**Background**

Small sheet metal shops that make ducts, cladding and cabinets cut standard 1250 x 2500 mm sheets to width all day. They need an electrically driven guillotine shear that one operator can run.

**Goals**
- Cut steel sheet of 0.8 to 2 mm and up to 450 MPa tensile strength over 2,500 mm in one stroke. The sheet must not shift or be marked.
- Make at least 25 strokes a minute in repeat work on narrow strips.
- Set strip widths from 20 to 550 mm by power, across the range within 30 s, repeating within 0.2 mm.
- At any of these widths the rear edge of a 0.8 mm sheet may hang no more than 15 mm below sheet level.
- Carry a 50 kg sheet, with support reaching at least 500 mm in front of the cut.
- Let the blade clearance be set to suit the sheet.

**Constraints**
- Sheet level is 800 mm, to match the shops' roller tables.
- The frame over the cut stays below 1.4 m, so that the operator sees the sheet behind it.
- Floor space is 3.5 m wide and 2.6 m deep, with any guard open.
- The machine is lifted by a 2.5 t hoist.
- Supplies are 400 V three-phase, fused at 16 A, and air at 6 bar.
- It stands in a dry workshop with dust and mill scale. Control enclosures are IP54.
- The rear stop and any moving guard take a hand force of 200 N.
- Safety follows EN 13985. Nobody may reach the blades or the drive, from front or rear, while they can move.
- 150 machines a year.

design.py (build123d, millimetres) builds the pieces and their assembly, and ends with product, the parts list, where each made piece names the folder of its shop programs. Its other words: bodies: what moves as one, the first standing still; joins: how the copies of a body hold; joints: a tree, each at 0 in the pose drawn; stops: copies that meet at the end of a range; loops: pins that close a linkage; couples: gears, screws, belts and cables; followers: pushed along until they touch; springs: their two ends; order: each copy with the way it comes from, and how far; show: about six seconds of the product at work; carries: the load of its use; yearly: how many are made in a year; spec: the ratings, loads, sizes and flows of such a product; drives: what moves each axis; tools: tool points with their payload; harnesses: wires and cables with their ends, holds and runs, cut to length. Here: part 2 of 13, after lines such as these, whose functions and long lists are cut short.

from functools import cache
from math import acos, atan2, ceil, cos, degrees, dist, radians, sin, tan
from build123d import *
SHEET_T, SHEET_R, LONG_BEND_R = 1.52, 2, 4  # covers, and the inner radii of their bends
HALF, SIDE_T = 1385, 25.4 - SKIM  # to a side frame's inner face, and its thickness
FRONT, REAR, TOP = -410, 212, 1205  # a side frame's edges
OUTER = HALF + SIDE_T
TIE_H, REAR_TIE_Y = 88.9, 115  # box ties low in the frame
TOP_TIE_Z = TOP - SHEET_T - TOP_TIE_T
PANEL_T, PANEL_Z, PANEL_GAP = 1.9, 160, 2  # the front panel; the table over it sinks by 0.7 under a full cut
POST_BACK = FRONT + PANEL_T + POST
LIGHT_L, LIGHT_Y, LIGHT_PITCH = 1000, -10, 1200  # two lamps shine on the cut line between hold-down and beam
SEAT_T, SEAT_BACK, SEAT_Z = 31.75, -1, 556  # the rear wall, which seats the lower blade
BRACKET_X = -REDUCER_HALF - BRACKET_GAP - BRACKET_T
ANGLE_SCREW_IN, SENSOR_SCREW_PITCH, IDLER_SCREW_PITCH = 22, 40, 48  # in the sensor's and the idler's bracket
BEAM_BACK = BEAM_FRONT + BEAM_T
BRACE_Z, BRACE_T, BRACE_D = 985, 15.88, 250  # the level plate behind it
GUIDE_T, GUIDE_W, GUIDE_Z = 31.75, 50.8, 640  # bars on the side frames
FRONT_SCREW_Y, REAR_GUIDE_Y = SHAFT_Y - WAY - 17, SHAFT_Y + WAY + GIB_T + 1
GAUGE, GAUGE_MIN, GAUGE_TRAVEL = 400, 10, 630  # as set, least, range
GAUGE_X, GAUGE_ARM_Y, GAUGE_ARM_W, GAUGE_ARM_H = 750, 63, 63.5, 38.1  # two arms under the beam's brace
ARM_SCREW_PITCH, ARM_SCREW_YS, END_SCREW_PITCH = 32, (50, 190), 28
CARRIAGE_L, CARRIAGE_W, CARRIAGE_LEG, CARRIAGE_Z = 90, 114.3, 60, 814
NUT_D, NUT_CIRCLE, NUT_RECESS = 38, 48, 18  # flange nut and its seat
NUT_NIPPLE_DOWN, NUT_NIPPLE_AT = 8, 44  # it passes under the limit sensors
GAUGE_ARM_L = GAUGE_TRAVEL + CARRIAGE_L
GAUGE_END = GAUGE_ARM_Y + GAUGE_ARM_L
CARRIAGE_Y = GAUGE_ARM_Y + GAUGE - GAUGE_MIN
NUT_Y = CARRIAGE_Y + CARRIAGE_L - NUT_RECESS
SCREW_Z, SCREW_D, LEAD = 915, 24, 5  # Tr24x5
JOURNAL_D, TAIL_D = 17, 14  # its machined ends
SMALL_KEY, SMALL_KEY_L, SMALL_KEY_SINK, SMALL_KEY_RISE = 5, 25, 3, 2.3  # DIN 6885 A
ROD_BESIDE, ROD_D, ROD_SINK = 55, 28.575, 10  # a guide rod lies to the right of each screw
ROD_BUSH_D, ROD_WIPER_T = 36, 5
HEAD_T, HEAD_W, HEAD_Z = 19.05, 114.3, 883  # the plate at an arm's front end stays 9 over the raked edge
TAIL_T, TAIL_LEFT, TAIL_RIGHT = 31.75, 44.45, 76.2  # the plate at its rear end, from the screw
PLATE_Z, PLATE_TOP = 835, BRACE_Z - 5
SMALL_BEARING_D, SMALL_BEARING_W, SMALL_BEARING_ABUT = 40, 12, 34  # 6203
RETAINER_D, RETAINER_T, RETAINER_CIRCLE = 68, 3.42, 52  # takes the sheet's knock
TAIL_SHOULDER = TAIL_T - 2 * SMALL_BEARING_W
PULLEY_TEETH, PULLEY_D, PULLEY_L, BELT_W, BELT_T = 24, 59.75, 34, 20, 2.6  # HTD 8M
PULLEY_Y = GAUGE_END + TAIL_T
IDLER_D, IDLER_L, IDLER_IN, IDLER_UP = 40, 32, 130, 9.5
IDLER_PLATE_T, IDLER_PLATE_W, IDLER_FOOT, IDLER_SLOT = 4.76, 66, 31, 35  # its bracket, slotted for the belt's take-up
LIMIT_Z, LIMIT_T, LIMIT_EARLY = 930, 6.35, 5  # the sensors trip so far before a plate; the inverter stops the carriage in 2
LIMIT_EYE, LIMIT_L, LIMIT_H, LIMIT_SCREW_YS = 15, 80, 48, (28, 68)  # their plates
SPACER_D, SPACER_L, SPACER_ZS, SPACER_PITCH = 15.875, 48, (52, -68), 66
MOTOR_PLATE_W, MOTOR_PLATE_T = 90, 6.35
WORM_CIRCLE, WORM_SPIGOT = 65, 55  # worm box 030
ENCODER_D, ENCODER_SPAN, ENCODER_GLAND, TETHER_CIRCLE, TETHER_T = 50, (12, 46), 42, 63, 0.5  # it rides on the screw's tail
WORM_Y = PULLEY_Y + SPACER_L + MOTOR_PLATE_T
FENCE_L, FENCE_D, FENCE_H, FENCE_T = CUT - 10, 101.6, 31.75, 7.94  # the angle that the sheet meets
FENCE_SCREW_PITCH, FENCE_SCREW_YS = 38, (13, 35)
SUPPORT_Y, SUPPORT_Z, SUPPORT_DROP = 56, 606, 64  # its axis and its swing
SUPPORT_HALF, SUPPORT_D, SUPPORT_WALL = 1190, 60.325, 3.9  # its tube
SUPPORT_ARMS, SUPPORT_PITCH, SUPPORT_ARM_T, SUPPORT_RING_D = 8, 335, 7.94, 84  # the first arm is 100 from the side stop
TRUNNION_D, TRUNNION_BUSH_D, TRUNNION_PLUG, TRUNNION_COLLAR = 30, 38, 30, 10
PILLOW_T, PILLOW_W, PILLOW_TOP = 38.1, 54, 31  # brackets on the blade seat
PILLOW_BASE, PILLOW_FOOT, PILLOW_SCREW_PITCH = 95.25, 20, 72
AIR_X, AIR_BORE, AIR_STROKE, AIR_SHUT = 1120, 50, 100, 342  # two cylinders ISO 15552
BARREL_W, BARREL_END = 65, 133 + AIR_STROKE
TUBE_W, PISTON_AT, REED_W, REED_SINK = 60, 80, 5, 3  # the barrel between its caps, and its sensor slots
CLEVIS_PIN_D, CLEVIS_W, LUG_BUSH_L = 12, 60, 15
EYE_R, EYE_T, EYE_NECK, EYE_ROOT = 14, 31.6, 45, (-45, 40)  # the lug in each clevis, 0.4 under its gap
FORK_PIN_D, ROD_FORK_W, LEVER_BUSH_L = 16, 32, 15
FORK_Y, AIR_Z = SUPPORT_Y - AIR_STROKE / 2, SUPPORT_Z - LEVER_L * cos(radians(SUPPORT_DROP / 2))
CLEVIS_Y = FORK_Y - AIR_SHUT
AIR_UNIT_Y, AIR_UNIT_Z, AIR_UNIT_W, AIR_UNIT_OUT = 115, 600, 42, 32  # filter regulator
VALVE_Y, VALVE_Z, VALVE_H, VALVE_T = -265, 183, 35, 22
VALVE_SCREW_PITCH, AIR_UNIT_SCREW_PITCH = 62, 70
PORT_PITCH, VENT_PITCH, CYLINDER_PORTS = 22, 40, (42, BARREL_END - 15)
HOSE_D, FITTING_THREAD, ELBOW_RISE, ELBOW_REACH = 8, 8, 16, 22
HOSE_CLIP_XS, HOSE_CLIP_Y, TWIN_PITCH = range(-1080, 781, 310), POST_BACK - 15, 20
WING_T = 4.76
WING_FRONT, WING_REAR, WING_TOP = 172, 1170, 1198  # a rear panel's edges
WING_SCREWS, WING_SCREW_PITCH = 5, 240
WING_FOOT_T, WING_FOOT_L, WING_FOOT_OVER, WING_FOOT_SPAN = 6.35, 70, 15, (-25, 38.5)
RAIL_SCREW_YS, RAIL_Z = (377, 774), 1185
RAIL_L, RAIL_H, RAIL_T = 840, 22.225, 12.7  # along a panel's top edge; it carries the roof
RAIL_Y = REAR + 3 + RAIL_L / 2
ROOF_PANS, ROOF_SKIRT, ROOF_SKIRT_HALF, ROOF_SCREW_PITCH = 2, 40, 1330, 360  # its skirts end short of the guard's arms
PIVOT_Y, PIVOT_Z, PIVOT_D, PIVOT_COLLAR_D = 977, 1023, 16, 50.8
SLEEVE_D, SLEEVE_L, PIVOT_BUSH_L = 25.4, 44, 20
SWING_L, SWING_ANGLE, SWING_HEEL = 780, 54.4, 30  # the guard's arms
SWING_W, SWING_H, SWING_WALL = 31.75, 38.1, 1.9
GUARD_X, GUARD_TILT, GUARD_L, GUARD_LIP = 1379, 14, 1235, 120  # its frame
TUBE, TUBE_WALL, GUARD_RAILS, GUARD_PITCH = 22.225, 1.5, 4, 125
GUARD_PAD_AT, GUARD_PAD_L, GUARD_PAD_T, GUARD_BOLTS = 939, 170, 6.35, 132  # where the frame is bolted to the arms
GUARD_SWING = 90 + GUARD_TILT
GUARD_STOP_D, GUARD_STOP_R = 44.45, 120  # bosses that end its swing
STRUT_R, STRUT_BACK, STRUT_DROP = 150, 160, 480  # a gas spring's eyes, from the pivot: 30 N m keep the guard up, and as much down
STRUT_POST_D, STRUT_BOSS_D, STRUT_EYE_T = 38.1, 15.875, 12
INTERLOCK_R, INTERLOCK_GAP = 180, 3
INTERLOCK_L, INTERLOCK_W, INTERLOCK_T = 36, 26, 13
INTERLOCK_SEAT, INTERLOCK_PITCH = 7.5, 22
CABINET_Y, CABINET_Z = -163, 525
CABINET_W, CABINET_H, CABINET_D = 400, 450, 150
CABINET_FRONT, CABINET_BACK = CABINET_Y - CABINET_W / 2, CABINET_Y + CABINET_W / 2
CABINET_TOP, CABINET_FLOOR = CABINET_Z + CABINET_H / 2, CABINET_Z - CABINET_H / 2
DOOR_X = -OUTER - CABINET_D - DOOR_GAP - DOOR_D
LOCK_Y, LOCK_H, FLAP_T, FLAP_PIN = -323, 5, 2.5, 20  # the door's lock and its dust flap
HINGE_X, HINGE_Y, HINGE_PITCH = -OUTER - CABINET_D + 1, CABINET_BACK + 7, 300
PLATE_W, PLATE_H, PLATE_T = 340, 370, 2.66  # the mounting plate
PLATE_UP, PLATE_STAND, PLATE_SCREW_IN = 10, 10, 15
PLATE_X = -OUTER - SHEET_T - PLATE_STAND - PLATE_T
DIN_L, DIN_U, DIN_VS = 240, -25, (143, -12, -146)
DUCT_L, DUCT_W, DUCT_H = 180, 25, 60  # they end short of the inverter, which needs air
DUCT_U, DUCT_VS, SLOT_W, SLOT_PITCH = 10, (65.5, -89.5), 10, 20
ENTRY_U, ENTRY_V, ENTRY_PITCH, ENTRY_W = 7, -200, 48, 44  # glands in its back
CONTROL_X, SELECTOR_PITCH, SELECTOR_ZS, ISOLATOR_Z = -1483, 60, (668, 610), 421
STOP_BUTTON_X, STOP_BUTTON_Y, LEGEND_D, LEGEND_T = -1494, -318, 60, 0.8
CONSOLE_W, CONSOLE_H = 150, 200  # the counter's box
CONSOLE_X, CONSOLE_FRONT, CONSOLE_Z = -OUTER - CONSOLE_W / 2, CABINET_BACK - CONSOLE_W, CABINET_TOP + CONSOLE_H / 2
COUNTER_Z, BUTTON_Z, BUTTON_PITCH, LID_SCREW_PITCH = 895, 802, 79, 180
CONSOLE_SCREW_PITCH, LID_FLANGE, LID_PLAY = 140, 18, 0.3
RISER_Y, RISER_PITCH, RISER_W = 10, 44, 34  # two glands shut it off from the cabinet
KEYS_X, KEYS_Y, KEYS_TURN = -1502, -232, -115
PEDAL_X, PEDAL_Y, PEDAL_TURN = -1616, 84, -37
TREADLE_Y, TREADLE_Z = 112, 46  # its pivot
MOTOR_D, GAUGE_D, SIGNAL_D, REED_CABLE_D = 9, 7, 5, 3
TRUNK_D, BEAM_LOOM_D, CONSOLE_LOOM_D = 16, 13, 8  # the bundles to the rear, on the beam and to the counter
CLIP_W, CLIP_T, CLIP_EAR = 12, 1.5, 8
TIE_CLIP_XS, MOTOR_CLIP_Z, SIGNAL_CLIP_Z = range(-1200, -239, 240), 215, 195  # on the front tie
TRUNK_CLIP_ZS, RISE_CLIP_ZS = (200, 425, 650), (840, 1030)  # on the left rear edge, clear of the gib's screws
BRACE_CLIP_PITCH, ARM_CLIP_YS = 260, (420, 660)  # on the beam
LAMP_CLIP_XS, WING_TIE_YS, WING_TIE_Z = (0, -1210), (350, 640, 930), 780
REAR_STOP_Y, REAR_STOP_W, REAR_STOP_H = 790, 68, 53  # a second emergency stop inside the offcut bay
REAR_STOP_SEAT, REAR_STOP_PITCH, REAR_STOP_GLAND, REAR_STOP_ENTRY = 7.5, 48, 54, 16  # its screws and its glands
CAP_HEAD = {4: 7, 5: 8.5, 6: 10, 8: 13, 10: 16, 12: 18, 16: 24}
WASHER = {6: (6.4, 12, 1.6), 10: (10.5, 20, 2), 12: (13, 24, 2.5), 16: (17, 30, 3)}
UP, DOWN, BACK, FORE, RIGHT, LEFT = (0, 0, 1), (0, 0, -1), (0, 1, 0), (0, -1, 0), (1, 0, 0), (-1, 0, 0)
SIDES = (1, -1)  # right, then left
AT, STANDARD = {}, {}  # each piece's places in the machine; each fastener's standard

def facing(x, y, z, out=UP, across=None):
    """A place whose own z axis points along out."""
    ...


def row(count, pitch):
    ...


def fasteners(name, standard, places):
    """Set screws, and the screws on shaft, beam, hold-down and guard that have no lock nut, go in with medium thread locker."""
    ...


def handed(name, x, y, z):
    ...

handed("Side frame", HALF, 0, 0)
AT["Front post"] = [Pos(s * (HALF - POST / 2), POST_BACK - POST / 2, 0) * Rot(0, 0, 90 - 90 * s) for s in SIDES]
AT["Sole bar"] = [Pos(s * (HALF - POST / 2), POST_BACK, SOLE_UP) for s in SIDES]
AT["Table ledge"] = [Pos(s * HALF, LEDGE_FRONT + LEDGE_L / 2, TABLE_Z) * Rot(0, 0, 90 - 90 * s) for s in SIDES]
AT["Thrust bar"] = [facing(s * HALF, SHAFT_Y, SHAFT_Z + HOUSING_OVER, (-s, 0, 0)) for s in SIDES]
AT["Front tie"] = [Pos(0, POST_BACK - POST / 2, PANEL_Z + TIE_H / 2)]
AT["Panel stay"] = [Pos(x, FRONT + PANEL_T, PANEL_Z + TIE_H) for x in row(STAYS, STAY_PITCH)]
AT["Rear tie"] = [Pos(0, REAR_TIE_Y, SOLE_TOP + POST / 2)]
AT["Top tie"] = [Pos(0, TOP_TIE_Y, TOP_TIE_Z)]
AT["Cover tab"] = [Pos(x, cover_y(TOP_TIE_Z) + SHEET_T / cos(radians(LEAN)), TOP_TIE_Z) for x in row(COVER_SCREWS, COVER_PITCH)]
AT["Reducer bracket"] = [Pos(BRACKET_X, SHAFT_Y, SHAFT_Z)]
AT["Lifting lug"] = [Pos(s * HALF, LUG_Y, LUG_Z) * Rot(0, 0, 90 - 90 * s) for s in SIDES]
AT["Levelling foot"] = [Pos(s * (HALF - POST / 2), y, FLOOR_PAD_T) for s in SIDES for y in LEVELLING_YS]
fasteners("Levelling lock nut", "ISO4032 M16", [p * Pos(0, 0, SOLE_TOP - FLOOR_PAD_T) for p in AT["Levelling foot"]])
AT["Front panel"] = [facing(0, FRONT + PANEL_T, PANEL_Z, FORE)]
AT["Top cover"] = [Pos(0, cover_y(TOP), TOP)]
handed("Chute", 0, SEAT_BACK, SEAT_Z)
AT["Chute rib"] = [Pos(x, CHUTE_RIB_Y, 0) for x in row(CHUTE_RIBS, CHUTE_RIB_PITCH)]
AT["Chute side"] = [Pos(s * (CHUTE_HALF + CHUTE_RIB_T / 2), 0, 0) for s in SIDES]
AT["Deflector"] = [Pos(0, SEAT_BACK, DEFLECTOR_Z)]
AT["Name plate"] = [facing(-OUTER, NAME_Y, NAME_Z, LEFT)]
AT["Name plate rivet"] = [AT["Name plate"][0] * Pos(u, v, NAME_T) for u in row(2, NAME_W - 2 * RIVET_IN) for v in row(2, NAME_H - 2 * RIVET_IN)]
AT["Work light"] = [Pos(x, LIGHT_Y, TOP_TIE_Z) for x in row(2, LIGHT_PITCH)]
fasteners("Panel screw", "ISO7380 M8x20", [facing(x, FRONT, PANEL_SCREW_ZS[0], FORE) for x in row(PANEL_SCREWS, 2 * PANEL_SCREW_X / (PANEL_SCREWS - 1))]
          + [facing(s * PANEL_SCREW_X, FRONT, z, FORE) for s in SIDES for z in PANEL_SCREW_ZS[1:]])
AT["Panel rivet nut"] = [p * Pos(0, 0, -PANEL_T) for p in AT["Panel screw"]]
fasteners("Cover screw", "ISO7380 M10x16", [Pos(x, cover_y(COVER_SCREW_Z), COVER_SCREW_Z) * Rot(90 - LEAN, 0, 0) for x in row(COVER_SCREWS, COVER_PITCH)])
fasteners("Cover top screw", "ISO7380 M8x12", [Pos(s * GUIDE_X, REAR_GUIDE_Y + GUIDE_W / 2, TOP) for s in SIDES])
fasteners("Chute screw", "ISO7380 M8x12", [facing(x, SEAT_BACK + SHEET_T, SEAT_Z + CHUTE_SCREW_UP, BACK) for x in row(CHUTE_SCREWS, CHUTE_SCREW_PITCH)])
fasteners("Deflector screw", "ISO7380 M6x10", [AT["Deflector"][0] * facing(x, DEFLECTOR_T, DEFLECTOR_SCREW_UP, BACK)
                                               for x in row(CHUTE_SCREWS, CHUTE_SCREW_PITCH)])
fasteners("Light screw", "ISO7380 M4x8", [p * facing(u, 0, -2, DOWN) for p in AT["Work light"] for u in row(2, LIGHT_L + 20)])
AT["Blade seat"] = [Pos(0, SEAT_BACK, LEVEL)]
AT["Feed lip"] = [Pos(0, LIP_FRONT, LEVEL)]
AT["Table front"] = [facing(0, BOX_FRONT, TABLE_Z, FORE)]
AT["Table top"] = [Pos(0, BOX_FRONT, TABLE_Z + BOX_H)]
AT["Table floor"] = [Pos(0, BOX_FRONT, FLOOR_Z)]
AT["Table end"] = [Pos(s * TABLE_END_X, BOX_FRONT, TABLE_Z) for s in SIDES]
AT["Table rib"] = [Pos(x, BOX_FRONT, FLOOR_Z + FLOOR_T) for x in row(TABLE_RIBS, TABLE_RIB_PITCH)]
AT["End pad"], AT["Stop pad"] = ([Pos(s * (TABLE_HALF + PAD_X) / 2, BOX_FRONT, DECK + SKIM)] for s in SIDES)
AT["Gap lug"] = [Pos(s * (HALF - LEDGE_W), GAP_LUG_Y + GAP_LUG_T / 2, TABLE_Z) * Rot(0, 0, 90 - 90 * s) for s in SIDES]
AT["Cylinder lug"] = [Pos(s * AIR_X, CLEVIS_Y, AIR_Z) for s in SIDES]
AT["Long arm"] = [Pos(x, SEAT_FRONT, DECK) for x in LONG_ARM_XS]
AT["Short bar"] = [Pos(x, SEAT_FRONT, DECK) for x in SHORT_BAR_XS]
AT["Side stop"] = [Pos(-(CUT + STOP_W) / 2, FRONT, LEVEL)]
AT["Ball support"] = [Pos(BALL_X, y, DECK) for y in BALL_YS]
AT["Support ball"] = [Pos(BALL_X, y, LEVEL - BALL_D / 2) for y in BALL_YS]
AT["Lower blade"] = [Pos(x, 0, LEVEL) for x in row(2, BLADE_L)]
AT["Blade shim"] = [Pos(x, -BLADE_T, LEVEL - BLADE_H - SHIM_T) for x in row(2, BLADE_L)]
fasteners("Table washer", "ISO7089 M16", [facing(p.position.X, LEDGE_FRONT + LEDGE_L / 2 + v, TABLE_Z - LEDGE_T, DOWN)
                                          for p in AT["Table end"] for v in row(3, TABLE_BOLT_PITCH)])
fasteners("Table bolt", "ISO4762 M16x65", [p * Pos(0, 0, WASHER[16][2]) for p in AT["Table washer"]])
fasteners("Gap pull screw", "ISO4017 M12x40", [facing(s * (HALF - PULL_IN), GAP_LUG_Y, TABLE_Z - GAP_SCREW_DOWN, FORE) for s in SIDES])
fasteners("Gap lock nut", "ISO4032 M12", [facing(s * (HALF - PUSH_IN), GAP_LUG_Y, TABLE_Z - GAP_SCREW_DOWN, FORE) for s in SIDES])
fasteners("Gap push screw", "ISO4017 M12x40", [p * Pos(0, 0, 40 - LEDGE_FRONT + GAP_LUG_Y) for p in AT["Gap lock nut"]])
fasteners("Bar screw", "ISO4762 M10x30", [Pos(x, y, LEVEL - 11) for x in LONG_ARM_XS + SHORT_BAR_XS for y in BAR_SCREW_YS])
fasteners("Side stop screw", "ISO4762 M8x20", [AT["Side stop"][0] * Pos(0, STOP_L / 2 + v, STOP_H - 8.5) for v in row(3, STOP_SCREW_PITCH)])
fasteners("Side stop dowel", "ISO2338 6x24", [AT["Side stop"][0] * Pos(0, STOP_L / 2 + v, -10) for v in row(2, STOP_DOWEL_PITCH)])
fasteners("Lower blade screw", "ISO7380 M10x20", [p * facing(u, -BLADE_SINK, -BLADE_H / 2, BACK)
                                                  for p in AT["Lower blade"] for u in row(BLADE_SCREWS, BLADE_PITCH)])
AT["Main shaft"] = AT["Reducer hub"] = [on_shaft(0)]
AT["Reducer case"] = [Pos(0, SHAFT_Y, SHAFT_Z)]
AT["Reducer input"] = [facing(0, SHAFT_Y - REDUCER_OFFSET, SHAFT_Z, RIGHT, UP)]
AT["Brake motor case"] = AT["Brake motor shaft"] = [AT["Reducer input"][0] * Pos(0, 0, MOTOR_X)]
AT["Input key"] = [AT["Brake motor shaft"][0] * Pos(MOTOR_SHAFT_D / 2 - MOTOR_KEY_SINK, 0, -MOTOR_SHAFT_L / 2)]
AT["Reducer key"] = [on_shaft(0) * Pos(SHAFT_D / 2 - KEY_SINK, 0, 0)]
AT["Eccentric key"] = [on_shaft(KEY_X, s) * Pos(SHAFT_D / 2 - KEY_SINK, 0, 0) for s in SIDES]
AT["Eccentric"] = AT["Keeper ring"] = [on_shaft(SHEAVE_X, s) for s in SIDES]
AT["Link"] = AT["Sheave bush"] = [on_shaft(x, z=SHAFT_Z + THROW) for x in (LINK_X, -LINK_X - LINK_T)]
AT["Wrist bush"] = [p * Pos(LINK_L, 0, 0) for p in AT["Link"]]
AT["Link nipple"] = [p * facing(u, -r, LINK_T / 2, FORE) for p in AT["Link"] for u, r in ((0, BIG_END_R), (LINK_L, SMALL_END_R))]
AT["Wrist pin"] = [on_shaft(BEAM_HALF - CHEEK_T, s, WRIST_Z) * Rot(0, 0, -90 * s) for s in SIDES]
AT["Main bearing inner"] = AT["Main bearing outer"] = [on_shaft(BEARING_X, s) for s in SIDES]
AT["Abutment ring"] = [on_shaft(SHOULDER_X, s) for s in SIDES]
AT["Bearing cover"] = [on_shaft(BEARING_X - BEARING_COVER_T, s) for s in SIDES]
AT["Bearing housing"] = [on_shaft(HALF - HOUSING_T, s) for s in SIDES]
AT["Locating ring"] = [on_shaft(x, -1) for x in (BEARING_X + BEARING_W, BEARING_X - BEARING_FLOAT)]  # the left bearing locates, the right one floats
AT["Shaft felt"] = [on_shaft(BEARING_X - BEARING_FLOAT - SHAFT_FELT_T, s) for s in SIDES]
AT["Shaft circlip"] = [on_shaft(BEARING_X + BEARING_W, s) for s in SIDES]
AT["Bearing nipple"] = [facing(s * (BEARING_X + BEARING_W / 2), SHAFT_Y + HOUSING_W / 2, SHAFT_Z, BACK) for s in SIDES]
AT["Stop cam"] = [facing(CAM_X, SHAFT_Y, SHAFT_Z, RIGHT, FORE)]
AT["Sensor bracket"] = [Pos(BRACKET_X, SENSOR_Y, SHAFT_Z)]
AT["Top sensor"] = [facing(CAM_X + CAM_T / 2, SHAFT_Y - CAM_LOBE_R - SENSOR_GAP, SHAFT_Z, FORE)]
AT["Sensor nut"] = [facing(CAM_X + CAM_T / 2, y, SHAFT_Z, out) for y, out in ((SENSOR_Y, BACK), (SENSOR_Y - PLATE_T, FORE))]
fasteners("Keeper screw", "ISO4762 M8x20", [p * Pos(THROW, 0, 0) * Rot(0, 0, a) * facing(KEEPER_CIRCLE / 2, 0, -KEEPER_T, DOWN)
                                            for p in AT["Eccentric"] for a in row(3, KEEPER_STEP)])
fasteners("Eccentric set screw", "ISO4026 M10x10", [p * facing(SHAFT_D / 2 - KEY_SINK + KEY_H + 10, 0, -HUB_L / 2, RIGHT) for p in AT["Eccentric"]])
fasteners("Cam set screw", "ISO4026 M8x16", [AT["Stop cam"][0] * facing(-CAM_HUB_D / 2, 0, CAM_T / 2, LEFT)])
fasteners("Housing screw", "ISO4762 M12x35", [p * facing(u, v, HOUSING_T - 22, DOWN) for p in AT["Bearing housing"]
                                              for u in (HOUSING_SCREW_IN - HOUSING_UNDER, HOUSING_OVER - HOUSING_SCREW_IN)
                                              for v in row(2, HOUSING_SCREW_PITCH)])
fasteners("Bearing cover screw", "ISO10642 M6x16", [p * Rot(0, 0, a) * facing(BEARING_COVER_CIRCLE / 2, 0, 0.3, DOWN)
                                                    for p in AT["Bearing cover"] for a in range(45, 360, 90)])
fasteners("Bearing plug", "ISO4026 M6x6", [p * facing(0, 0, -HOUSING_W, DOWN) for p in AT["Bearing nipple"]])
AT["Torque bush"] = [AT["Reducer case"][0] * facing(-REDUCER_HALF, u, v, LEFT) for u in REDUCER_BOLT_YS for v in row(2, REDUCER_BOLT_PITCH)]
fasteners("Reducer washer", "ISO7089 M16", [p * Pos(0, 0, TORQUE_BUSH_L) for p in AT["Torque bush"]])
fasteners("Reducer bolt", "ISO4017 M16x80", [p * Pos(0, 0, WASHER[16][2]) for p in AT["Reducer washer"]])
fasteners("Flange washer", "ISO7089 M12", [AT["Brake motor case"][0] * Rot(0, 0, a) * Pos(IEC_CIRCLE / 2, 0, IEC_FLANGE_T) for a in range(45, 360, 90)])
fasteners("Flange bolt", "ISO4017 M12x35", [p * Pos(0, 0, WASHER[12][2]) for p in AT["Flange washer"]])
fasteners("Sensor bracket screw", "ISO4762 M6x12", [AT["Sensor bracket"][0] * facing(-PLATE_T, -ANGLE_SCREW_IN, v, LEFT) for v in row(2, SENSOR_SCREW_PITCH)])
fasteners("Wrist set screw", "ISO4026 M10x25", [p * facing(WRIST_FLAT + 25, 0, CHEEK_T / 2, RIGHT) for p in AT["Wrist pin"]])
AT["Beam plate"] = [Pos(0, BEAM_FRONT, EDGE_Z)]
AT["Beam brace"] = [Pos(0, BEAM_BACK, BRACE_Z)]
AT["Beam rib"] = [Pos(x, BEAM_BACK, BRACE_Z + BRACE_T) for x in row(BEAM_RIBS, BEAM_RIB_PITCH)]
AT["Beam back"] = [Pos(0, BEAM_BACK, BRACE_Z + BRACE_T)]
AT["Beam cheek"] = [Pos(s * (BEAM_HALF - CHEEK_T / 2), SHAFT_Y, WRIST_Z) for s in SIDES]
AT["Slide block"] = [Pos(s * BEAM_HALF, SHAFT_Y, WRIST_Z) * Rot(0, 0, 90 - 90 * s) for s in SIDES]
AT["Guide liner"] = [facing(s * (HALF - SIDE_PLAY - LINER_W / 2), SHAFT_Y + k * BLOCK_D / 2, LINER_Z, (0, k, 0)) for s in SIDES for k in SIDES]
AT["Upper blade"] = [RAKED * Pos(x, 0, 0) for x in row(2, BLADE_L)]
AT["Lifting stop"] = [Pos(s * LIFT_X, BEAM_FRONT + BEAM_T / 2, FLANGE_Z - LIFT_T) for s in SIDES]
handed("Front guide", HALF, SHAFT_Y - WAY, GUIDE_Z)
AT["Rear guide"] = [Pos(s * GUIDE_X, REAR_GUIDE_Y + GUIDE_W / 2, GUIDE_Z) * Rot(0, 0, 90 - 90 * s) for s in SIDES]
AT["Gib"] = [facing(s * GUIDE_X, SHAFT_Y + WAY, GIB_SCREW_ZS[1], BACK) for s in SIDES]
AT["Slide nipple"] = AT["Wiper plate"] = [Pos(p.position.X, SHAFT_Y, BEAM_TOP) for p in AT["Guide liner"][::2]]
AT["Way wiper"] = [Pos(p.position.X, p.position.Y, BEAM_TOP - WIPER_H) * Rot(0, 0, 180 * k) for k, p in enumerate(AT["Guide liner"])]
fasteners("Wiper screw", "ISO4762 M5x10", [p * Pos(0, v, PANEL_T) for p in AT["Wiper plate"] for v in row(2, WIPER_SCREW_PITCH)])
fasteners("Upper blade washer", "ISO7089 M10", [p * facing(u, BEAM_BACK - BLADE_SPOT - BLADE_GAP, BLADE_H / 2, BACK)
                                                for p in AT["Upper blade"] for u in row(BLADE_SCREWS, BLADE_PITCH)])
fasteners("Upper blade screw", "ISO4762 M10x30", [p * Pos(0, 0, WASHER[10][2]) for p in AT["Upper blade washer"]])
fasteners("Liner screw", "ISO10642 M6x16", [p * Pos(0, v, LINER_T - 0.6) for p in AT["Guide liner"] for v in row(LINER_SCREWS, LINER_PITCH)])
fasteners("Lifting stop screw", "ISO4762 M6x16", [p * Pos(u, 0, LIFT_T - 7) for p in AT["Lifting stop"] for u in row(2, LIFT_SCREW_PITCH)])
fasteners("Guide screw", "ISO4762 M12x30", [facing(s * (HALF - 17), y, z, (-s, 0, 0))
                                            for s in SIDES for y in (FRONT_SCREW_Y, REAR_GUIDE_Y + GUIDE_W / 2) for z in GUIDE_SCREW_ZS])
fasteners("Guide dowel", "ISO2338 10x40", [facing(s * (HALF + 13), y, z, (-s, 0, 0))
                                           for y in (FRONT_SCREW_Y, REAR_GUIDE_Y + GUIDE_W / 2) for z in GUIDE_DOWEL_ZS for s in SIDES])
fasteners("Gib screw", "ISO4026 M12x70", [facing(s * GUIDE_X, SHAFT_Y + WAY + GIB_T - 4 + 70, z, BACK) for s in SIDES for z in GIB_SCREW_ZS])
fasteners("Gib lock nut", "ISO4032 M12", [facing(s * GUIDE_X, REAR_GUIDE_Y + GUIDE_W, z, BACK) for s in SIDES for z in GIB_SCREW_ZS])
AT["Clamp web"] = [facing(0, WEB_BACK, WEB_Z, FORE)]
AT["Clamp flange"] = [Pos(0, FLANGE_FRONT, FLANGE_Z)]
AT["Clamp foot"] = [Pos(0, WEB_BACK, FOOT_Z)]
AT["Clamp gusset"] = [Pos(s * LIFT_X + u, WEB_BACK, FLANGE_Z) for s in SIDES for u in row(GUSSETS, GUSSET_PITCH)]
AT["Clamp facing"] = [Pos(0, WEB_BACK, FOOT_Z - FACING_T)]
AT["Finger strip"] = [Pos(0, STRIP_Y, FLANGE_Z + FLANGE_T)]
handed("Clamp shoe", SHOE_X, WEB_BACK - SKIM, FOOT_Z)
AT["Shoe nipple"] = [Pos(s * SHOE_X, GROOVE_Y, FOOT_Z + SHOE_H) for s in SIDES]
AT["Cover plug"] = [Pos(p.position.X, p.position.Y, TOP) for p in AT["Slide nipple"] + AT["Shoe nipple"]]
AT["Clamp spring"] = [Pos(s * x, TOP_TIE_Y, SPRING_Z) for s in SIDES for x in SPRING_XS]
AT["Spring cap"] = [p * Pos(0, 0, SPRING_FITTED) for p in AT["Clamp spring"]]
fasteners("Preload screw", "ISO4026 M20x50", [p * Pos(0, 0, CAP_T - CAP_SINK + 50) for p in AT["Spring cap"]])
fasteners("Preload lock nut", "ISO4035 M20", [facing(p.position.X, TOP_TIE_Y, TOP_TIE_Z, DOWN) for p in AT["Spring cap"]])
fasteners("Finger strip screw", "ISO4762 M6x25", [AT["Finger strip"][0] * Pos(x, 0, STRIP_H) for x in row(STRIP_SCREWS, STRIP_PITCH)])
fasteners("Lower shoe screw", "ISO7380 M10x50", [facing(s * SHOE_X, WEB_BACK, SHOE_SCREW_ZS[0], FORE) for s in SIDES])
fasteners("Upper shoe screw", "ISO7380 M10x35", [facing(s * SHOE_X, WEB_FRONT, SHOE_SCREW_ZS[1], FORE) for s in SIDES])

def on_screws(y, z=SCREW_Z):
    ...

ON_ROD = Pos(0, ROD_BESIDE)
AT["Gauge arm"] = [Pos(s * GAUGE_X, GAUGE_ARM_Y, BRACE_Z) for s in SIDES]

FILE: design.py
AT["Gauge head plate"] = on_screws(GAUGE_ARM_Y - HEAD_T)
AT["Gauge tail plate"] = on_screws(GAUGE_END)
AT["Gauge rod"] = [p * ON_ROD for p in on_screws(GAUGE_ARM_Y - ROD_SINK)]
AT["Gauge carriage"] = on_screws(CARRIAGE_Y)
AT["Rod bush"] = [p * ON_ROD for p in on_screws(CARRIAGE_Y + ROD_WIPER_T)]
AT["Rod wiper"] = [p * ON_ROD for y in (0, CARRIAGE_L - ROD_WIPER_T) for p in on_screws(CARRIAGE_Y + y)]
AT["Lead screw"] = on_screws(GAUGE_ARM_Y)
AT["Lead nut"] = on_screws(NUT_Y)
AT["Gauge bearing inner"] = AT["Gauge bearing outer"] = [p for y in (GAUGE_ARM_Y - SMALL_BEARING_W, GAUGE_END + TAIL_SHOULDER, PULLEY_Y - SMALL_BEARING_W)
                                                         for p in on_screws(y)]
AT["Pulley"] = AT["Bearing retainer"] = on_screws(PULLEY_Y)
AT["Pulley nut"] = on_screws(PULLEY_Y + PULLEY_L)
AT["Pulley key"] = on_screws(PULLEY_Y + PULLEY_L / 2, SCREW_Z + JOURNAL_D / 2 - SMALL_KEY_SINK)
AT["Tail key"] = on_screws(WORM_Y + 20, SCREW_Z + TAIL_D / 2 - SMALL_KEY_SINK)[1:]
AT["Gauge belt"] = [facing(0, PULLEY_Y + 8 + BELT_W, SCREW_Z, FORE)]
AT["Encoder plate"], AT["Gauge motor plate"] = ([p] for p in on_screws(PULLEY_Y + SPACER_L))
AT["Gauge spacer"] = [p * Pos(u, v, 0) for p in AT["Pulley"] for u in SPACER_ZS for v in row(2, SPACER_PITCH)]
AT["Encoder case"] = AT["Encoder hub"] = on_screws(WORM_Y)[:1]
AT["Gauge motor case"] = AT["Gauge motor hub"] = on_screws(WORM_Y)[1:]
AT["Gauge bar"] = [Pos(0, GAUGE, CARRIAGE_Z)]
AT["Belt cover"] = [Pos(0, GAUGE_END, BRACE_Z)]
AT["Belt tray"] = [Pos(0, GAUGE_END, PLATE_Z)]
AT["Idler bracket"] = [Pos(TAIL_RIGHT - GAUGE_X, PULLEY_Y, SCREW_Z + IDLER_UP)]
AT["Idler sleeve"] = AT["Idler roller"] = [facing(IDLER_IN - GAUGE_X, PULLEY_Y, SCREW_Z + IDLER_UP, BACK)]
AT["Carriage nipple"] = [p * q for p in AT["Gauge carriage"] for q in (facing(-NUT_NIPPLE_DOWN, -CARRIAGE_LEG / 2, NUT_NIPPLE_AT, FORE),
                                                                       facing(0, CARRIAGE_W - CARRIAGE_LEG / 2, CARRIAGE_L / 2, BACK))]
LIMIT_YS = (GAUGE_ARM_Y + LIMIT_EARLY, GAUGE_END - NUT_RECESS - LIMIT_EARLY)
LIMIT_X = -GAUGE_X - GAUGE_ARM_W / 2 - LIMIT_T
AT["Limit plate"] = [facing(LIMIT_X + LIMIT_T / 2, y, LIMIT_Z, (s, 0, 0)) for s, y in zip(SIDES, LIMIT_YS)]
AT["Limit sensor"] = [facing(LIMIT_X + LIMIT_T, y, LIMIT_Z, LEFT) for y in LIMIT_YS]
AT["Limit nut"] = [facing(LIMIT_X, y, LIMIT_Z, LEFT) for y in LIMIT_YS]
fasteners("Limit plate screw", "ISO4762 M6x16", [facing(LIMIT_X, y + s * v, BRACE_Z - GAUGE_ARM_H / 2, LEFT)
                                                 for s, y in zip(SIDES, LIMIT_YS) for v in LIMIT_SCREW_YS])
fasteners("Idler bracket screw", "ISO4762 M6x12", [AT["Idler bracket"][0] * facing(IDLER_PLATE_T, -ANGLE_SCREW_IN, v, RIGHT)
                                                   for v in row(2, IDLER_SCREW_PITCH)])
fasteners("Idler bolt", "ISO4017 M10x55", [AT["Idler sleeve"][0] * Pos(0, 0, IDLER_L)])
fasteners("Idler washer", "ISO7089 M10", [AT["Idler sleeve"][0] * facing(0, 0, -IDLER_PLATE_T, DOWN)])
fasteners("Idler nut", "ISO7040 M10", [AT["Idler washer"][0] * Pos(0, 0, WASHER[10][2])])
fasteners("Gauge arm screw", "ISO4762 M12x35", [p * Pos(u, v, BRACE_T) for p in AT["Gauge arm"] for u in row(2, ARM_SCREW_PITCH) for v in ARM_SCREW_YS])
fasteners("Head plate screw", "ISO4762 M8x20", [p * facing(u, -10, -GAUGE_ARM_H / 2, FORE) for p in AT["Gauge arm"] for u in row(2, END_SCREW_PITCH)])
fasteners("Tail plate screw", "ISO4762 M8x35", [p * facing(u, GAUGE_ARM_L + 23, -GAUGE_ARM_H / 2, BACK)
                                                for p in AT["Gauge arm"] for u in row(2, END_SCREW_PITCH)])
fasteners("Lead nut screw", "ISO4762 M5x20", [p * Rot(0, 0, a) * Pos(NUT_CIRCLE / 2, 0, 12) for p in AT["Lead nut"] for a in range(45, 360, 90)])
fasteners("Gauge bar screw", "ISO4762 M8x20", [facing(s * GAUGE_X + u, CARRIAGE_Y + v, CARRIAGE_Z - FENCE_T, DOWN)
                                               for s in SIDES for u in row(2, FENCE_SCREW_PITCH) for v in FENCE_SCREW_YS])
fasteners("Retainer screw", "ISO10642 M4x8", [p * Rot(0, 0, a) * Pos(RETAINER_CIRCLE / 2, 0, RETAINER_T - 0.2)
                                              for p in AT["Bearing retainer"] for a in range(45, 360, 90)])
fasteners("Spacer screw", "ISO4762 M8x65", [p * Pos(0, 0, SPACER_L + MOTOR_PLATE_T) for p in AT["Gauge spacer"]])
fasteners("Gauge motor screw", "ISO4762 M6x16", [p * Rot(0, 0, a) * facing(WORM_CIRCLE / 2, 0, 0, DOWN)
                                                 for p in AT["Gauge motor plate"] for a in range(0, 360, 90)])
fasteners("Encoder screw", "ISO7380 M3x6", [AT["Encoder case"][0] * Pos(u, 0, TETHER_T) for u in row(2, TETHER_CIRCLE)])
fasteners("Belt cover screw", "ISO7380 M6x10", [Pos(s * GAUGE_X, GAUGE_END + TAIL_T / 2, BRACE_Z + SHEET_T) for s in SIDES])
fasteners("Belt tray screw", "ISO7380 M6x10", [facing(s * GAUGE_X, PULLEY_Y - 11, PLATE_Z - SHEET_T, DOWN) for s in SIDES])


# Sheet support
def outward(x, y, z):
    return [facing(s * x, y, z, (s, 0, 0), UP) for s in SIDES]


def inward(x, y, z):
    return [facing(s * x, y, z, (-s, 0, 0)) for s in SIDES]


AT["Support tube"] = [facing(0, SUPPORT_Y, SUPPORT_Z, RIGHT)]
AT["Support arm"] = [Pos(x, SUPPORT_Y, SUPPORT_Z) * Rot(-SUPPORT_DROP, 0, 0) for x in row(SUPPORT_ARMS, SUPPORT_PITCH)]
AT["Support lever"] = [Pos(s * AIR_X, SUPPORT_Y, SUPPORT_Z) * Rot(-SUPPORT_DROP / 2, 0, 0) for s in SIDES]
AT["Trunnion"] = outward(SUPPORT_HALF, SUPPORT_Y, SUPPORT_Z)
AT["Support bracket"] = [Pos(s * (SUPPORT_HALF + TRUNNION_COLLAR + 0.5 + PILLOW_T / 2), SUPPORT_Y, SUPPORT_Z) for s in SIDES]
AT["Trunnion bush"] = [p * facing(-PILLOW_T / 2, 0, 0, RIGHT, UP) for p in AT["Support bracket"]]
AT["Lug bush"] = [p * facing(k * (EYE_T / 2 - LUG_BUSH_L), 0, 0, (k, 0, 0)) for k in SIDES for p in AT["Cylinder lug"]]
AT["Lever bush"] = outward(AIR_X - LEVER_BUSH_L / 2, FORK_Y, AIR_Z)
AT["Cylinder barrel"] = [facing(s * AIR_X, CLEVIS_Y, AIR_Z, BACK) for s in SIDES]
AT["Cylinder rod"] = [facing(s * AIR_X, FORK_Y, AIR_Z, BACK) for s in SIDES]
AT["Piston switch"] = [AT["Cylinder barrel"][1] * facing(-TUBE_W / 2, 0, PISTON_AT, LEFT)]
AT["Clevis pin"] = outward(AIR_X - CLEVIS_W / 2, CLEVIS_Y, AIR_Z)
AT["Fork pin"] = outward(AIR_X - ROD_FORK_W / 2, FORK_Y, AIR_Z)
fasteners("Clevis clip", "DIN6799 9", outward(AIR_X + CLEVIS_W / 2 + 0.5, CLEVIS_Y, AIR_Z))
fasteners("Fork clip", "DIN6799 12", outward(AIR_X + ROD_FORK_W / 2 + 0.5, FORK_Y, AIR_Z))
fasteners("Support bracket screw", "ISO4762 M10x35", [facing(p.position.X, SEAT_BACK + PILLOW_FOOT, SUPPORT_Z + v, BACK)
                                                      for p in AT["Support bracket"] for v in row(2, PILLOW_SCREW_PITCH)])
AT["Pillow nipple"] = [p * facing(0, PILLOW_TOP, 0, BACK) for p in AT["Support bracket"]]

# Air circuit: a fitting stands on its port, its own x toward the hose
AT["Air unit"] = [facing(-OUTER, AIR_UNIT_Y, AIR_UNIT_Z, LEFT)]
AT["Air valve"] = [facing(-HALF, VALVE_Y, VALVE_Z, RIGHT)]
AT["Air elbow"] = [AT["Air unit"][0] * facing(s * AIR_UNIT_W / 2, 0, AIR_UNIT_OUT, (s, 0, 0), way) for s, way in ((1, FORE), (-1, DOWN))] + [
    AT["Air valve"][0] * facing(0, -VALVE_H / 2, VALVE_T / 2, FORE, (1, 0, 1))]
AT["Air tee"] = [AT["Air valve"][0] * facing(u, VALVE_H / 2, VALVE_T / 2, BACK, UP) for u in row(2, PORT_PITCH)]
AT["Silencer"] = [AT["Air valve"][0] * facing(u, -VALVE_H / 2, VALVE_T / 2, FORE) for u in row(2, VENT_PITCH)]
AT["Throttle"] = [p * facing(0, BARREL_W / 2, w, BACK, LEFT) for p in AT["Cylinder barrel"] for w in CYLINDER_PORTS]
AT["Hose grommet"] = [facing(-HALF, AT["Air elbow"][1].position.Y + ELBOW_RISE, AIR_UNIT_Z, RIGHT)]
AT["Twin clamp"] = [Pos(x, HOSE_CLIP_Y, PANEL_Z + TIE_H) for x in HOSE_CLIP_XS]
fasteners("Twin clamp screw", "ISO4762 M5x25", [p * Pos(0, 0, 2 * HOSE_D) for p in AT["Twin clamp"]])
fasteners("Air unit screw", "ISO4762 M6x12", [AT["Air unit"][0] * Pos(u, 45, 3) for u in row(2, AIR_UNIT_SCREW_PITCH)])
fasteners("Air valve screw", "ISO4762 M4x30", [AT["Air valve"][0] * Pos(u, 0, VALVE_T) for u in row(2, VALVE_SCREW_PITCH)])

# Rear panels and guard: SWUNG lies along the arms, GRID in the frame's top face from its knee
SWUNG = Pos(0, PIVOT_Y, PIVOT_Z) * Rot(SWING_ANGLE, 0, 0)
LOWERED = SWUNG * Rot(-GUARD_SWING, 0, 0)
ARM_END = Pos(0, SWING_L, 0) * Rot(GUARD_TILT - SWING_ANGLE, 0, 0)
GRID = SWUNG * ARM_END * Pos(0, -GUARD_PAD_AT, GUARD_PAD_T + TUBE)
STRUT_X = GUARD_X - (SLEEVE_L + STRUT_EYE_T) / 2
STRUT_TOP, STRUT_FOOT = (SWUNG * Pos(0, STRUT_R, 0)).position, Vector(0, PIVOT_Y + STRUT_BACK, PIVOT_Z - STRUT_DROP)
STRUT_WAY = (STRUT_TOP - STRUT_FOOT).normalized()
STRUT_TRAVEL = ceil((STRUT_TOP - STRUT_FOOT).length - ((LOWERED * Pos(0, STRUT_R, 0)).position - STRUT_FOOT).length)
handed("Rear panel", OUTER, WING_FRONT, 0)
AT["Panel foot"] = [Pos(s * (OUTER - 20), WING_REAR + WING_FOOT_OVER - WING_FOOT_L / 2, 0) * Rot(0, 0, 90 - 90 * s) for s in SIDES]
AT["Panel rail"] = [facing(s * (OUTER - RAIL_T / 2), RAIL_Y, RAIL_Z, RIGHT) for s in SIDES]
AT["Rear roof"] = [Pos(0, RAIL_Y + v, RAIL_Z + RAIL_H / 2 + SHEET_T) for v in row(ROOF_PANS, RAIL_L / ROOF_PANS)]
AT["Guard pivot"] = inward(OUTER, PIVOT_Y, PIVOT_Z)
AT["Strut post"] = inward(OUTER, STRUT_FOOT.Y, STRUT_FOOT.Z)
AT["Guard stop"] = [p for arm, k in ((SWUNG, 1), (LOWERED, -1))
                    for q in [(arm * Pos(0, GUARD_STOP_R, k * (SWING_H + GUARD_STOP_D) / 2)).position] for p in inward(OUTER, q.Y, q.Z)]
AT["Guard arm"] = [SWUNG * Pos(s * GUARD_X, 0, 0) for s in SIDES]
AT["Guard sleeve"] = inward(GUARD_X, PIVOT_Y, PIVOT_Z)
AT["Pivot bush"] = [p * facing(0, 0, k * (SLEEVE_L / 2 - PIVOT_BUSH_L - 1), (0, 0, k)) for k in SIDES for p in AT["Guard sleeve"]]
AT["Strut boss"] = inward(GUARD_X, STRUT_TOP.Y, STRUT_TOP.Z)
AT["Guard pad"] = [p * ARM_END for p in AT["Guard arm"]]
AT["Guard stile"], AT["Guard middle stile"] = [GRID * Pos(x, 0, 0) for x in row(2, 2 * GUARD_X)], [GRID]
AT["Guard post"] = [GRID * facing(x, 0, 0, FORE, LEFT) for x in row(3, GUARD_X)]
AT["Stile core"] = [p * Pos(0, GUARD_PAD_AT, TUBE_WALL - TUBE) for p in AT["Guard stile"]]
AT["Guard rail"] = [GRID * Pos(x, u - TUBE / 2, w + TUBE / 2)
                    for u, w in [(TUBE, 3 - GUARD_LIP), (TUBE, -TUBE), *((GUARD_L - k * GUARD_PITCH, -TUBE) for k in range(GUARD_RAILS))]
                    for x in row(2, GUARD_X)]
AT["Tube cap"] = [GRID * Pos(x, TUBE / 2, -GUARD_LIP) for x in row(2, 2 * GUARD_X)]
AT["Gas spring rod"] = [facing(s * STRUT_X, STRUT_FOOT.Y, STRUT_FOOT.Z, tuple(STRUT_WAY)) for s in SIDES]
AT["Gas spring tube"] = [facing(s * STRUT_X, STRUT_TOP.Y, STRUT_TOP.Z, tuple(-STRUT_WAY)) for s in SIDES]
AT["Strut screw"] = [p for q in (STRUT_FOOT, STRUT_TOP) for p in inward(GUARD_X - SLEEVE_L / 2, q.Y, q.Z)]
AT["Pivot washer"] = inward(GUARD_X - SLEEVE_L / 2 - 0.5, PIVOT_Y, PIVOT_Z)
AT["Guard switch"] = [LOWERED * facing(-OUTER, INTERLOCK_R, -INTERLOCK_W - INTERLOCK_GAP, RIGHT)]
AT["Guard magnet"] = [SWUNG * facing(-GUARD_X - SWING_W / 2, INTERLOCK_R, 0, LEFT)]
fasteners("Pivot screw", "ISO4762 M8x12", [p * Pos(0, 0, 2) for p in AT["Pivot washer"]])
fasteners("Guard bolt", "ISO4762 M8x40", [p * Pos(0, v, GUARD_PAD_T + TUBE) for p in AT["Guard pad"] for v in row(2, GUARD_BOLTS)])
fasteners("Guard nut", "ISO7040 M8", [p * facing(0, v, 0, DOWN) for p in AT["Guard pad"] for v in row(2, GUARD_BOLTS)])
fasteners("Rear panel screw", "ISO7380 M8x16", [facing(s * (OUTER + WING_T), (WING_FRONT + REAR) / 2, RAIL_Z - WING_SCREW_PITCH * k, (s, 0, 0))
                                                for s in SIDES for k in range(WING_SCREWS)])
fasteners("Rail screw", "ISO7380 M10x16", [facing(s * (OUTER + WING_T), y, RAIL_Z, (s, 0, 0)) for s in SIDES for y in RAIL_SCREW_YS])
fasteners("Roof screw", "ISO7380 M6x10", [pan * Pos(p.position.X, v) for pan in AT["Rear roof"] for p in AT["Panel rail"] for v in row(2, ROOF_SCREW_PITCH)])
for half, screw in (("Guard switch", "ISO4762 M4x12"), ("Guard magnet", "ISO4762 M4x16")):
    fasteners(f"{half} screw", screw, [AT[half][0] * Pos(u, 0, INTERLOCK_SEAT) for u in row(2, INTERLOCK_PITCH)])
AT["Magnet rivet nut"] = [p * Pos(0, 0, -INTERLOCK_SEAT) for p in AT["Guard magnet screw"]]

# Controls
AT["Cabinet body"] = [facing(-OUTER, CABINET_Y, CABINET_Z, LEFT)]
AT["Cabinet rim"] = [facing(-OUTER - CABINET_D + SHEET_T, CABINET_Y, CABINET_Z, LEFT)]
AT["Cabinet lip"] = [AT["Cabinet rim"][0] * Rot(0, 0, a) for a in (0, 180)]
AT["Cabinet door"] = [facing(DOOR_X, CABINET_Y, CABINET_Z, RIGHT)]
AT["Door gasket"] = [AT["Cabinet door"][0] * Pos(0, 0, SHEET_T)]
AT["Hinge pin half"] = AT["Hinge socket half"] = AT["Hinge pin"] = [Pos(HINGE_X, HINGE_Y, CABINET_Z + v) for v in row(2, HINGE_PITCH)]
AT["Lock housing"] = AT["Lock spindle"] = [facing(DOOR_X, LOCK_Y, CABINET_Z, LEFT)]
AT["Lock flap"] = [AT["Lock housing"][0] * Pos(0, 0, LOCK_H)]
AT["Lock nut"] = [facing(DOOR_X + SHEET_T, LOCK_Y, CABINET_Z, RIGHT)]
AT["Lock cam"] = [facing(-OUTER - CABINET_D + SHEET_T, LOCK_Y, CABINET_Z, RIGHT)]
PANEL = facing(PLATE_X, CABINET_Y, CABINET_Z, LEFT)  # the mounting plate's face: u forward, v up, w toward the door
AT["Mounting plate"] = [PANEL * Pos(0, PLATE_UP, -PLATE_T)]
AT["Plate spacer"] = [AT["Mounting plate"][0] * Pos(u, v, -PLATE_STAND)
                      for u in row(2, PLATE_W - 2 * PLATE_SCREW_IN) for v in row(2, PLATE_H - 2 * PLATE_SCREW_IN)]

AT["DIN rail"] = [PANEL * Pos(DIN_U, v) for v in DIN_VS]
AT["Duct"] = AT["Duct cover"] = [PANEL * Pos(DUCT_U, v) for v in DUCT_VS]
# The terminal strip's nets from the front; plug-in bridges join like nets, and PE goes by the rail
STRIP_NETS = ("PE PE U1 V1 W1 PE BRAKE1 BRAKE2 T3 PEDAL1 T4 PEDAL2 PE RAISE DROP 0V +24V 0V TOP +24V 0V "
              "STOP1 GUARD1 STOP2 GUARD2 +24V 0V NEAR +24V 0V FAR +24V DOWN PE").split()
WAY_PITCH, WAY_V = 6.2, 14
# Switchgear: rail, tags with their places along it, width, height, depth
SWITCHGEAR = {"Motor breaker": (0, {"Q1": 70}, 45, 90, 78), "Control breaker": (0, {"F1": 28}, 36, 90, 70),
              "Power supply": (0, {"G1": -30}, 72, 90, 100), "Gauge breaker": (0, {"Q2": -118}, 45, 90, 78),
              "Main contactor": (1, {"K1": 70, "K2": 2}, 45, 77, 95), "Safety controller": (1, {"K3": -50}, 45, 90, 112),
              "Gauge inverter": (1, {"G2": -118}, 68, 128, 128),
              "Terminal strip": (2, {"X": -2 * WAY_PITCH}, len(STRIP_NETS) * WAY_PITCH, 48, 36)}
for gear, (rail, tags, *_) in SWITCHGEAR.items():
    AT[gear] = [PANEL * Pos(along, DIN_VS[rail]) for along in tags.values()]
# Each device's rows of terminals: top or foot, place along it, height, pitch, marks
POWER_W, CONTROL_W, UPPER_W = 44, 20, 66
BREAKER_ROWS = {"in": (1, 0, POWER_W, 14, "1 3 5"), "out": (-1, 0, POWER_W, 14, "2 4 6")}
TERMINALS = {"Motor breaker": BREAKER_ROWS, "Gauge breaker": BREAKER_ROWS,
             "Control breaker": {"in": (1, 0, POWER_W, 18, "1 3"), "out": (-1, 0, POWER_W, 18, "2 4")},
             "Power supply": {"in": (-1, 20, POWER_W, 7.5, "L1 L2"), "out": (-1, -20, CONTROL_W, 5, "P1 P2 M1 M2")},
             "Main contactor": {"in": (1, 0, POWER_W, 12, "1 3 5"), "out": (-1, 0, POWER_W, 12, "2 4 6"),
                                "mirror": (1, 4, CONTROL_W, 8, "21 22"), "coil": (-1, 4, CONTROL_W, 8, "A1 A2 13 14")},
             "Safety controller": {"supply": (1, 11, UPPER_W, 5, "A1 A2 T1 T2"), "keys": (1, -11, UPPER_W, 5, "I1 I2 I3 I4"),
                                   "pedal": (-1, 11, UPPER_W, 5, "T3 T4 I5 I6"), "sensors": (-1, -11, UPPER_W, 5, "I7 I8 I9 I10"),
                                   "outputs": (-1, 0, CONTROL_W, 5, "Q1 Q2 Q3 Q4 Q5 Q6")},
             "Gauge inverter": {"in": (1, 0, POWER_W, 14, "L1 L2 L3"), "control": (1, 0, 80, 5, "S1 S2 M D1 D2 D3"),
                                "out": (-1, 0, 80, 10, "U V W PE"), "earth": (-1, 0, POWER_W, 8, "PE")}}
*SELECTORS, RESET = [facing(CONTROL_X + u, CABINET_FRONT, z, FORE) for count, z in zip((2, 1), SELECTOR_ZS) for u in row(count, SELECTOR_PITCH)]
AT["Selector head"] = AT["Selector knob"] = SELECTORS
AT["Reset head"] = AT["Reset knob"] = [RESET]
AT["Rear stop box"] = [facing(-OUTER, REAR_STOP_Y, WING_TIE_Z, RIGHT)]
AT["Rear stop mushroom"] = [AT["Rear stop box"][0] * Pos(0, 0, REAR_STOP_H)]
AT["Isolator plate"] = AT["Isolator knob"] = [facing(CONTROL_X, CABINET_FRONT, ISOLATOR_Z, FORE)]
AT["Isolator block"] = [AT["Isolator plate"][0] * facing(0, 0, -SHEET_T, DOWN)]
AT["Stop head"] = AT["Stop mushroom"] = AT["Stop legend"] = [Pos(STOP_BUTTON_X, STOP_BUTTON_Y, CABINET_TOP)]
AT["Door key"] = [Pos(KEYS_X, KEYS_Y, CABINET_TOP) * Rot(0, 0, KEYS_TURN)]
AT["Counter box"] = [facing(CONSOLE_X, CABINET_BACK, CONSOLE_Z, FORE)]
AT["Counter lid"] = [facing(CONSOLE_X, CONSOLE_FRONT, CONSOLE_Z, FORE)]
AT["Counter"] = [facing(CONSOLE_X + 2, CONSOLE_FRONT, COUNTER_Z, FORE)]
AT["Counter clip"] = [AT["Counter"][0] * facing(0, 0, -SHEET_T, DOWN)]
AT["Button head"] = AT["Button cap"] = [facing(CONSOLE_X + u, CONSOLE_FRONT, BUTTON_Z, FORE) for u in row(2, BUTTON_PITCH)]
AT["Contact block"] = [p * facing(0, 0, -SHEET_T, DOWN) for name in ("Selector", "Reset", "Stop", "Button") for p in AT[f"{name} head"]]
AT["Pedal hood"] = AT["Pedal base"] = [Pos(PEDAL_X, PEDAL_Y, 0) * Rot(0, 0, PEDAL_TURN)]
AT["Pedal treadle"] = [AT["Pedal base"][0] * Pos(0, TREADLE_Y, TREADLE_Z)]
fasteners("Rear stop screw", "ISO4762 M4x12", [AT["Rear stop box"][0] * Pos(u, u, REAR_STOP_SEAT) for u in row(2, REAR_STOP_PITCH)])
fasteners("Cabinet screw", "ISO7380 M8x25", [p * Pos(0, 0, PLATE_STAND + PLATE_T) for p in AT["Plate spacer"]])
fasteners("DIN rail screw", "ISO7380 M4x8", [p * Pos(u, 0, 1) for p in AT["DIN rail"] for u in row(2, DIN_L - 30)])
fasteners("Lock cam screw", "ISO7380 M4x10", [AT["Lock cam"][0] * Pos(0, 0, 4)])
fasteners("Counter box screw", "ISO4762 M6x10", [facing(-OUTER - SHEET_T, CONSOLE_FRONT + LID_FLANGE + LID_PLAY + CAP_HEAD[6] / 2, CONSOLE_Z + v, LEFT)
                                                 for v in row(2, CONSOLE_SCREW_PITCH)])  # their heads back the lid's free side
fasteners("Lid screw", "ISO7380 M3x6", [facing(-OUTER - CONSOLE_W, CONSOLE_FRONT + 10, CONSOLE_Z + v, LEFT) for v in row(2, LID_SCREW_PITCH)])
fasteners("Duct screw", "ISO7380 M4x8", [p * Pos(u, 0, 1.5) for p in AT["Duct"] for u in row(2, DUCT_L - 40)])
fasteners("Plate nut", "CLINCH M4", [facing(PLATE_X + PLATE_T, p.position.Y, p.position.Z, RIGHT) for p in AT["DIN rail screw"] + AT["Duct screw"]])
fasteners("Lid nut", "CLINCH M3", [p * facing(0, 0, -2 * SHEET_T, DOWN) for p in AT["Lid screw"]])

# Cable ways: a clip lies on its wall, its own x along the line
CLIP_BORES, CLIP_ROWS = {}, {}


def clips(name, d, **rows):
    """Clips of one size, in named rows of their screws' places."""
    screws = []
    for label, places in rows.items():
        CLIP_ROWS[label] = name, slice(len(screws), len(screws) + len(places))
        screws += places
    AT[name], CLIP_BORES[name] = [p * Pos(0, -d / 2 - CLIP_EAR) for p in screws], d
    fasteners(f"{name} screw", "ISO7380 M5x8", [p * Pos(0, 0, CLIP_T) for p in screws])


def on_side(way, *spots):
    return [facing(-HALF, y, z, RIGHT, way) for y, z in spots]


def on_tie(z, way, *xs):
    return [facing(x, POST_BACK, z, BACK, way) for x in xs]


def on_rear_edge(*zs):
    return [facing(-HALF - SIDE_T / 2, REAR, z, BACK, DOWN) for z in zs]


def on_brace(*xs):
    return [facing(x, BEAM_BACK + BRACE_D, BRACE_Z + BRACE_T / 2, BACK) for x in xs]


def on_arm(s):
    return [facing(s * GAUGE_X, y, BRACE_Z, UP, (0, s, 0)) for y in ARM_CLIP_YS]


clips("Line clip", HOSE_D,
      feed_drop=on_side(UP, (190, 470), (190, 260)),
      feed_run=on_side(FORE, (110, 138), (-110, 138)))
clips("Motor clip", MOTOR_D,
      motor_left=on_tie(MOTOR_CLIP_Z, RIGHT, *TIE_CLIP_XS),
      motor_right=on_tie(MOTOR_CLIP_Z, RIGHT, 20, 200))
clips("Trunk clip", TRUNK_D,
      trunk_run=on_side(BACK, (0, 110), (130, 110)),
      trunk_rise=on_rear_edge(*TRUNK_CLIP_ZS))
clips("Beam clip", BEAM_LOOM_D,
      brace_left=on_brace(-1120, -1020, -870),
      arm_left=on_arm(-1))
clips("Signal clip", SIGNAL_D,
      top_tie=on_tie(SIGNAL_CLIP_Z, LEFT, *TIE_CLIP_XS),
      top_bracket=[facing(BRACKET_X, y, z, LEFT, BACK) for y, z in ((-270, 200), (-140, 289))],
      brace_middle=on_brace(*row(6, BRACE_CLIP_PITCH)),
      arm_right=on_arm(1),
      brace_under=[facing(-930, 170, BRACE_Z, DOWN, FORE)],
      lamp_rise=on_rear_edge(*RISE_CLIP_ZS),
      lamp_turn=[facing(GUIDE_T - HALF, REAR_GUIDE_Y + GUIDE_W / 2, 1168, RIGHT)],
      lamp_link=[facing(x, LIGHT_Y - 10, TOP_TIE_Z, DOWN) for x in LAMP_CLIP_XS])
TIE_MOUNTS = [*(("Rear panel left-1", facing(-OUTER, y, WING_TIE_Z, RIGHT)) for y in WING_TIE_YS),
              ("Mounting plate-1", PANEL * facing(130, DIN_VS[1], 0, UP, BACK)),
              *(("Cabinet body-1", facing(x, CABINET_BACK - SHEET_T, z, FORE, UP)) for x, z in ((-1520, 410), (-1520, 650), (-1460, 660))),
              ("Side frame left-1", *on_side(UP, (-98, 440)))]
AT["Tie mount"] = [place for _, place in TIE_MOUNTS]
ENTRY = AT["Cabinet body"][0] * Pos(ENTRY_U, ENTRY_V, SHEET_T)  # through the cabinet's back into the frame
ENTRIES = [ENTRY * Pos(u, 0) for u in row(4, ENTRY_PITCH)]
RISERS = [Pos(CONSOLE_X + u, RISER_Y, CABINET_TOP) for u in row(2, RISER_PITCH)]
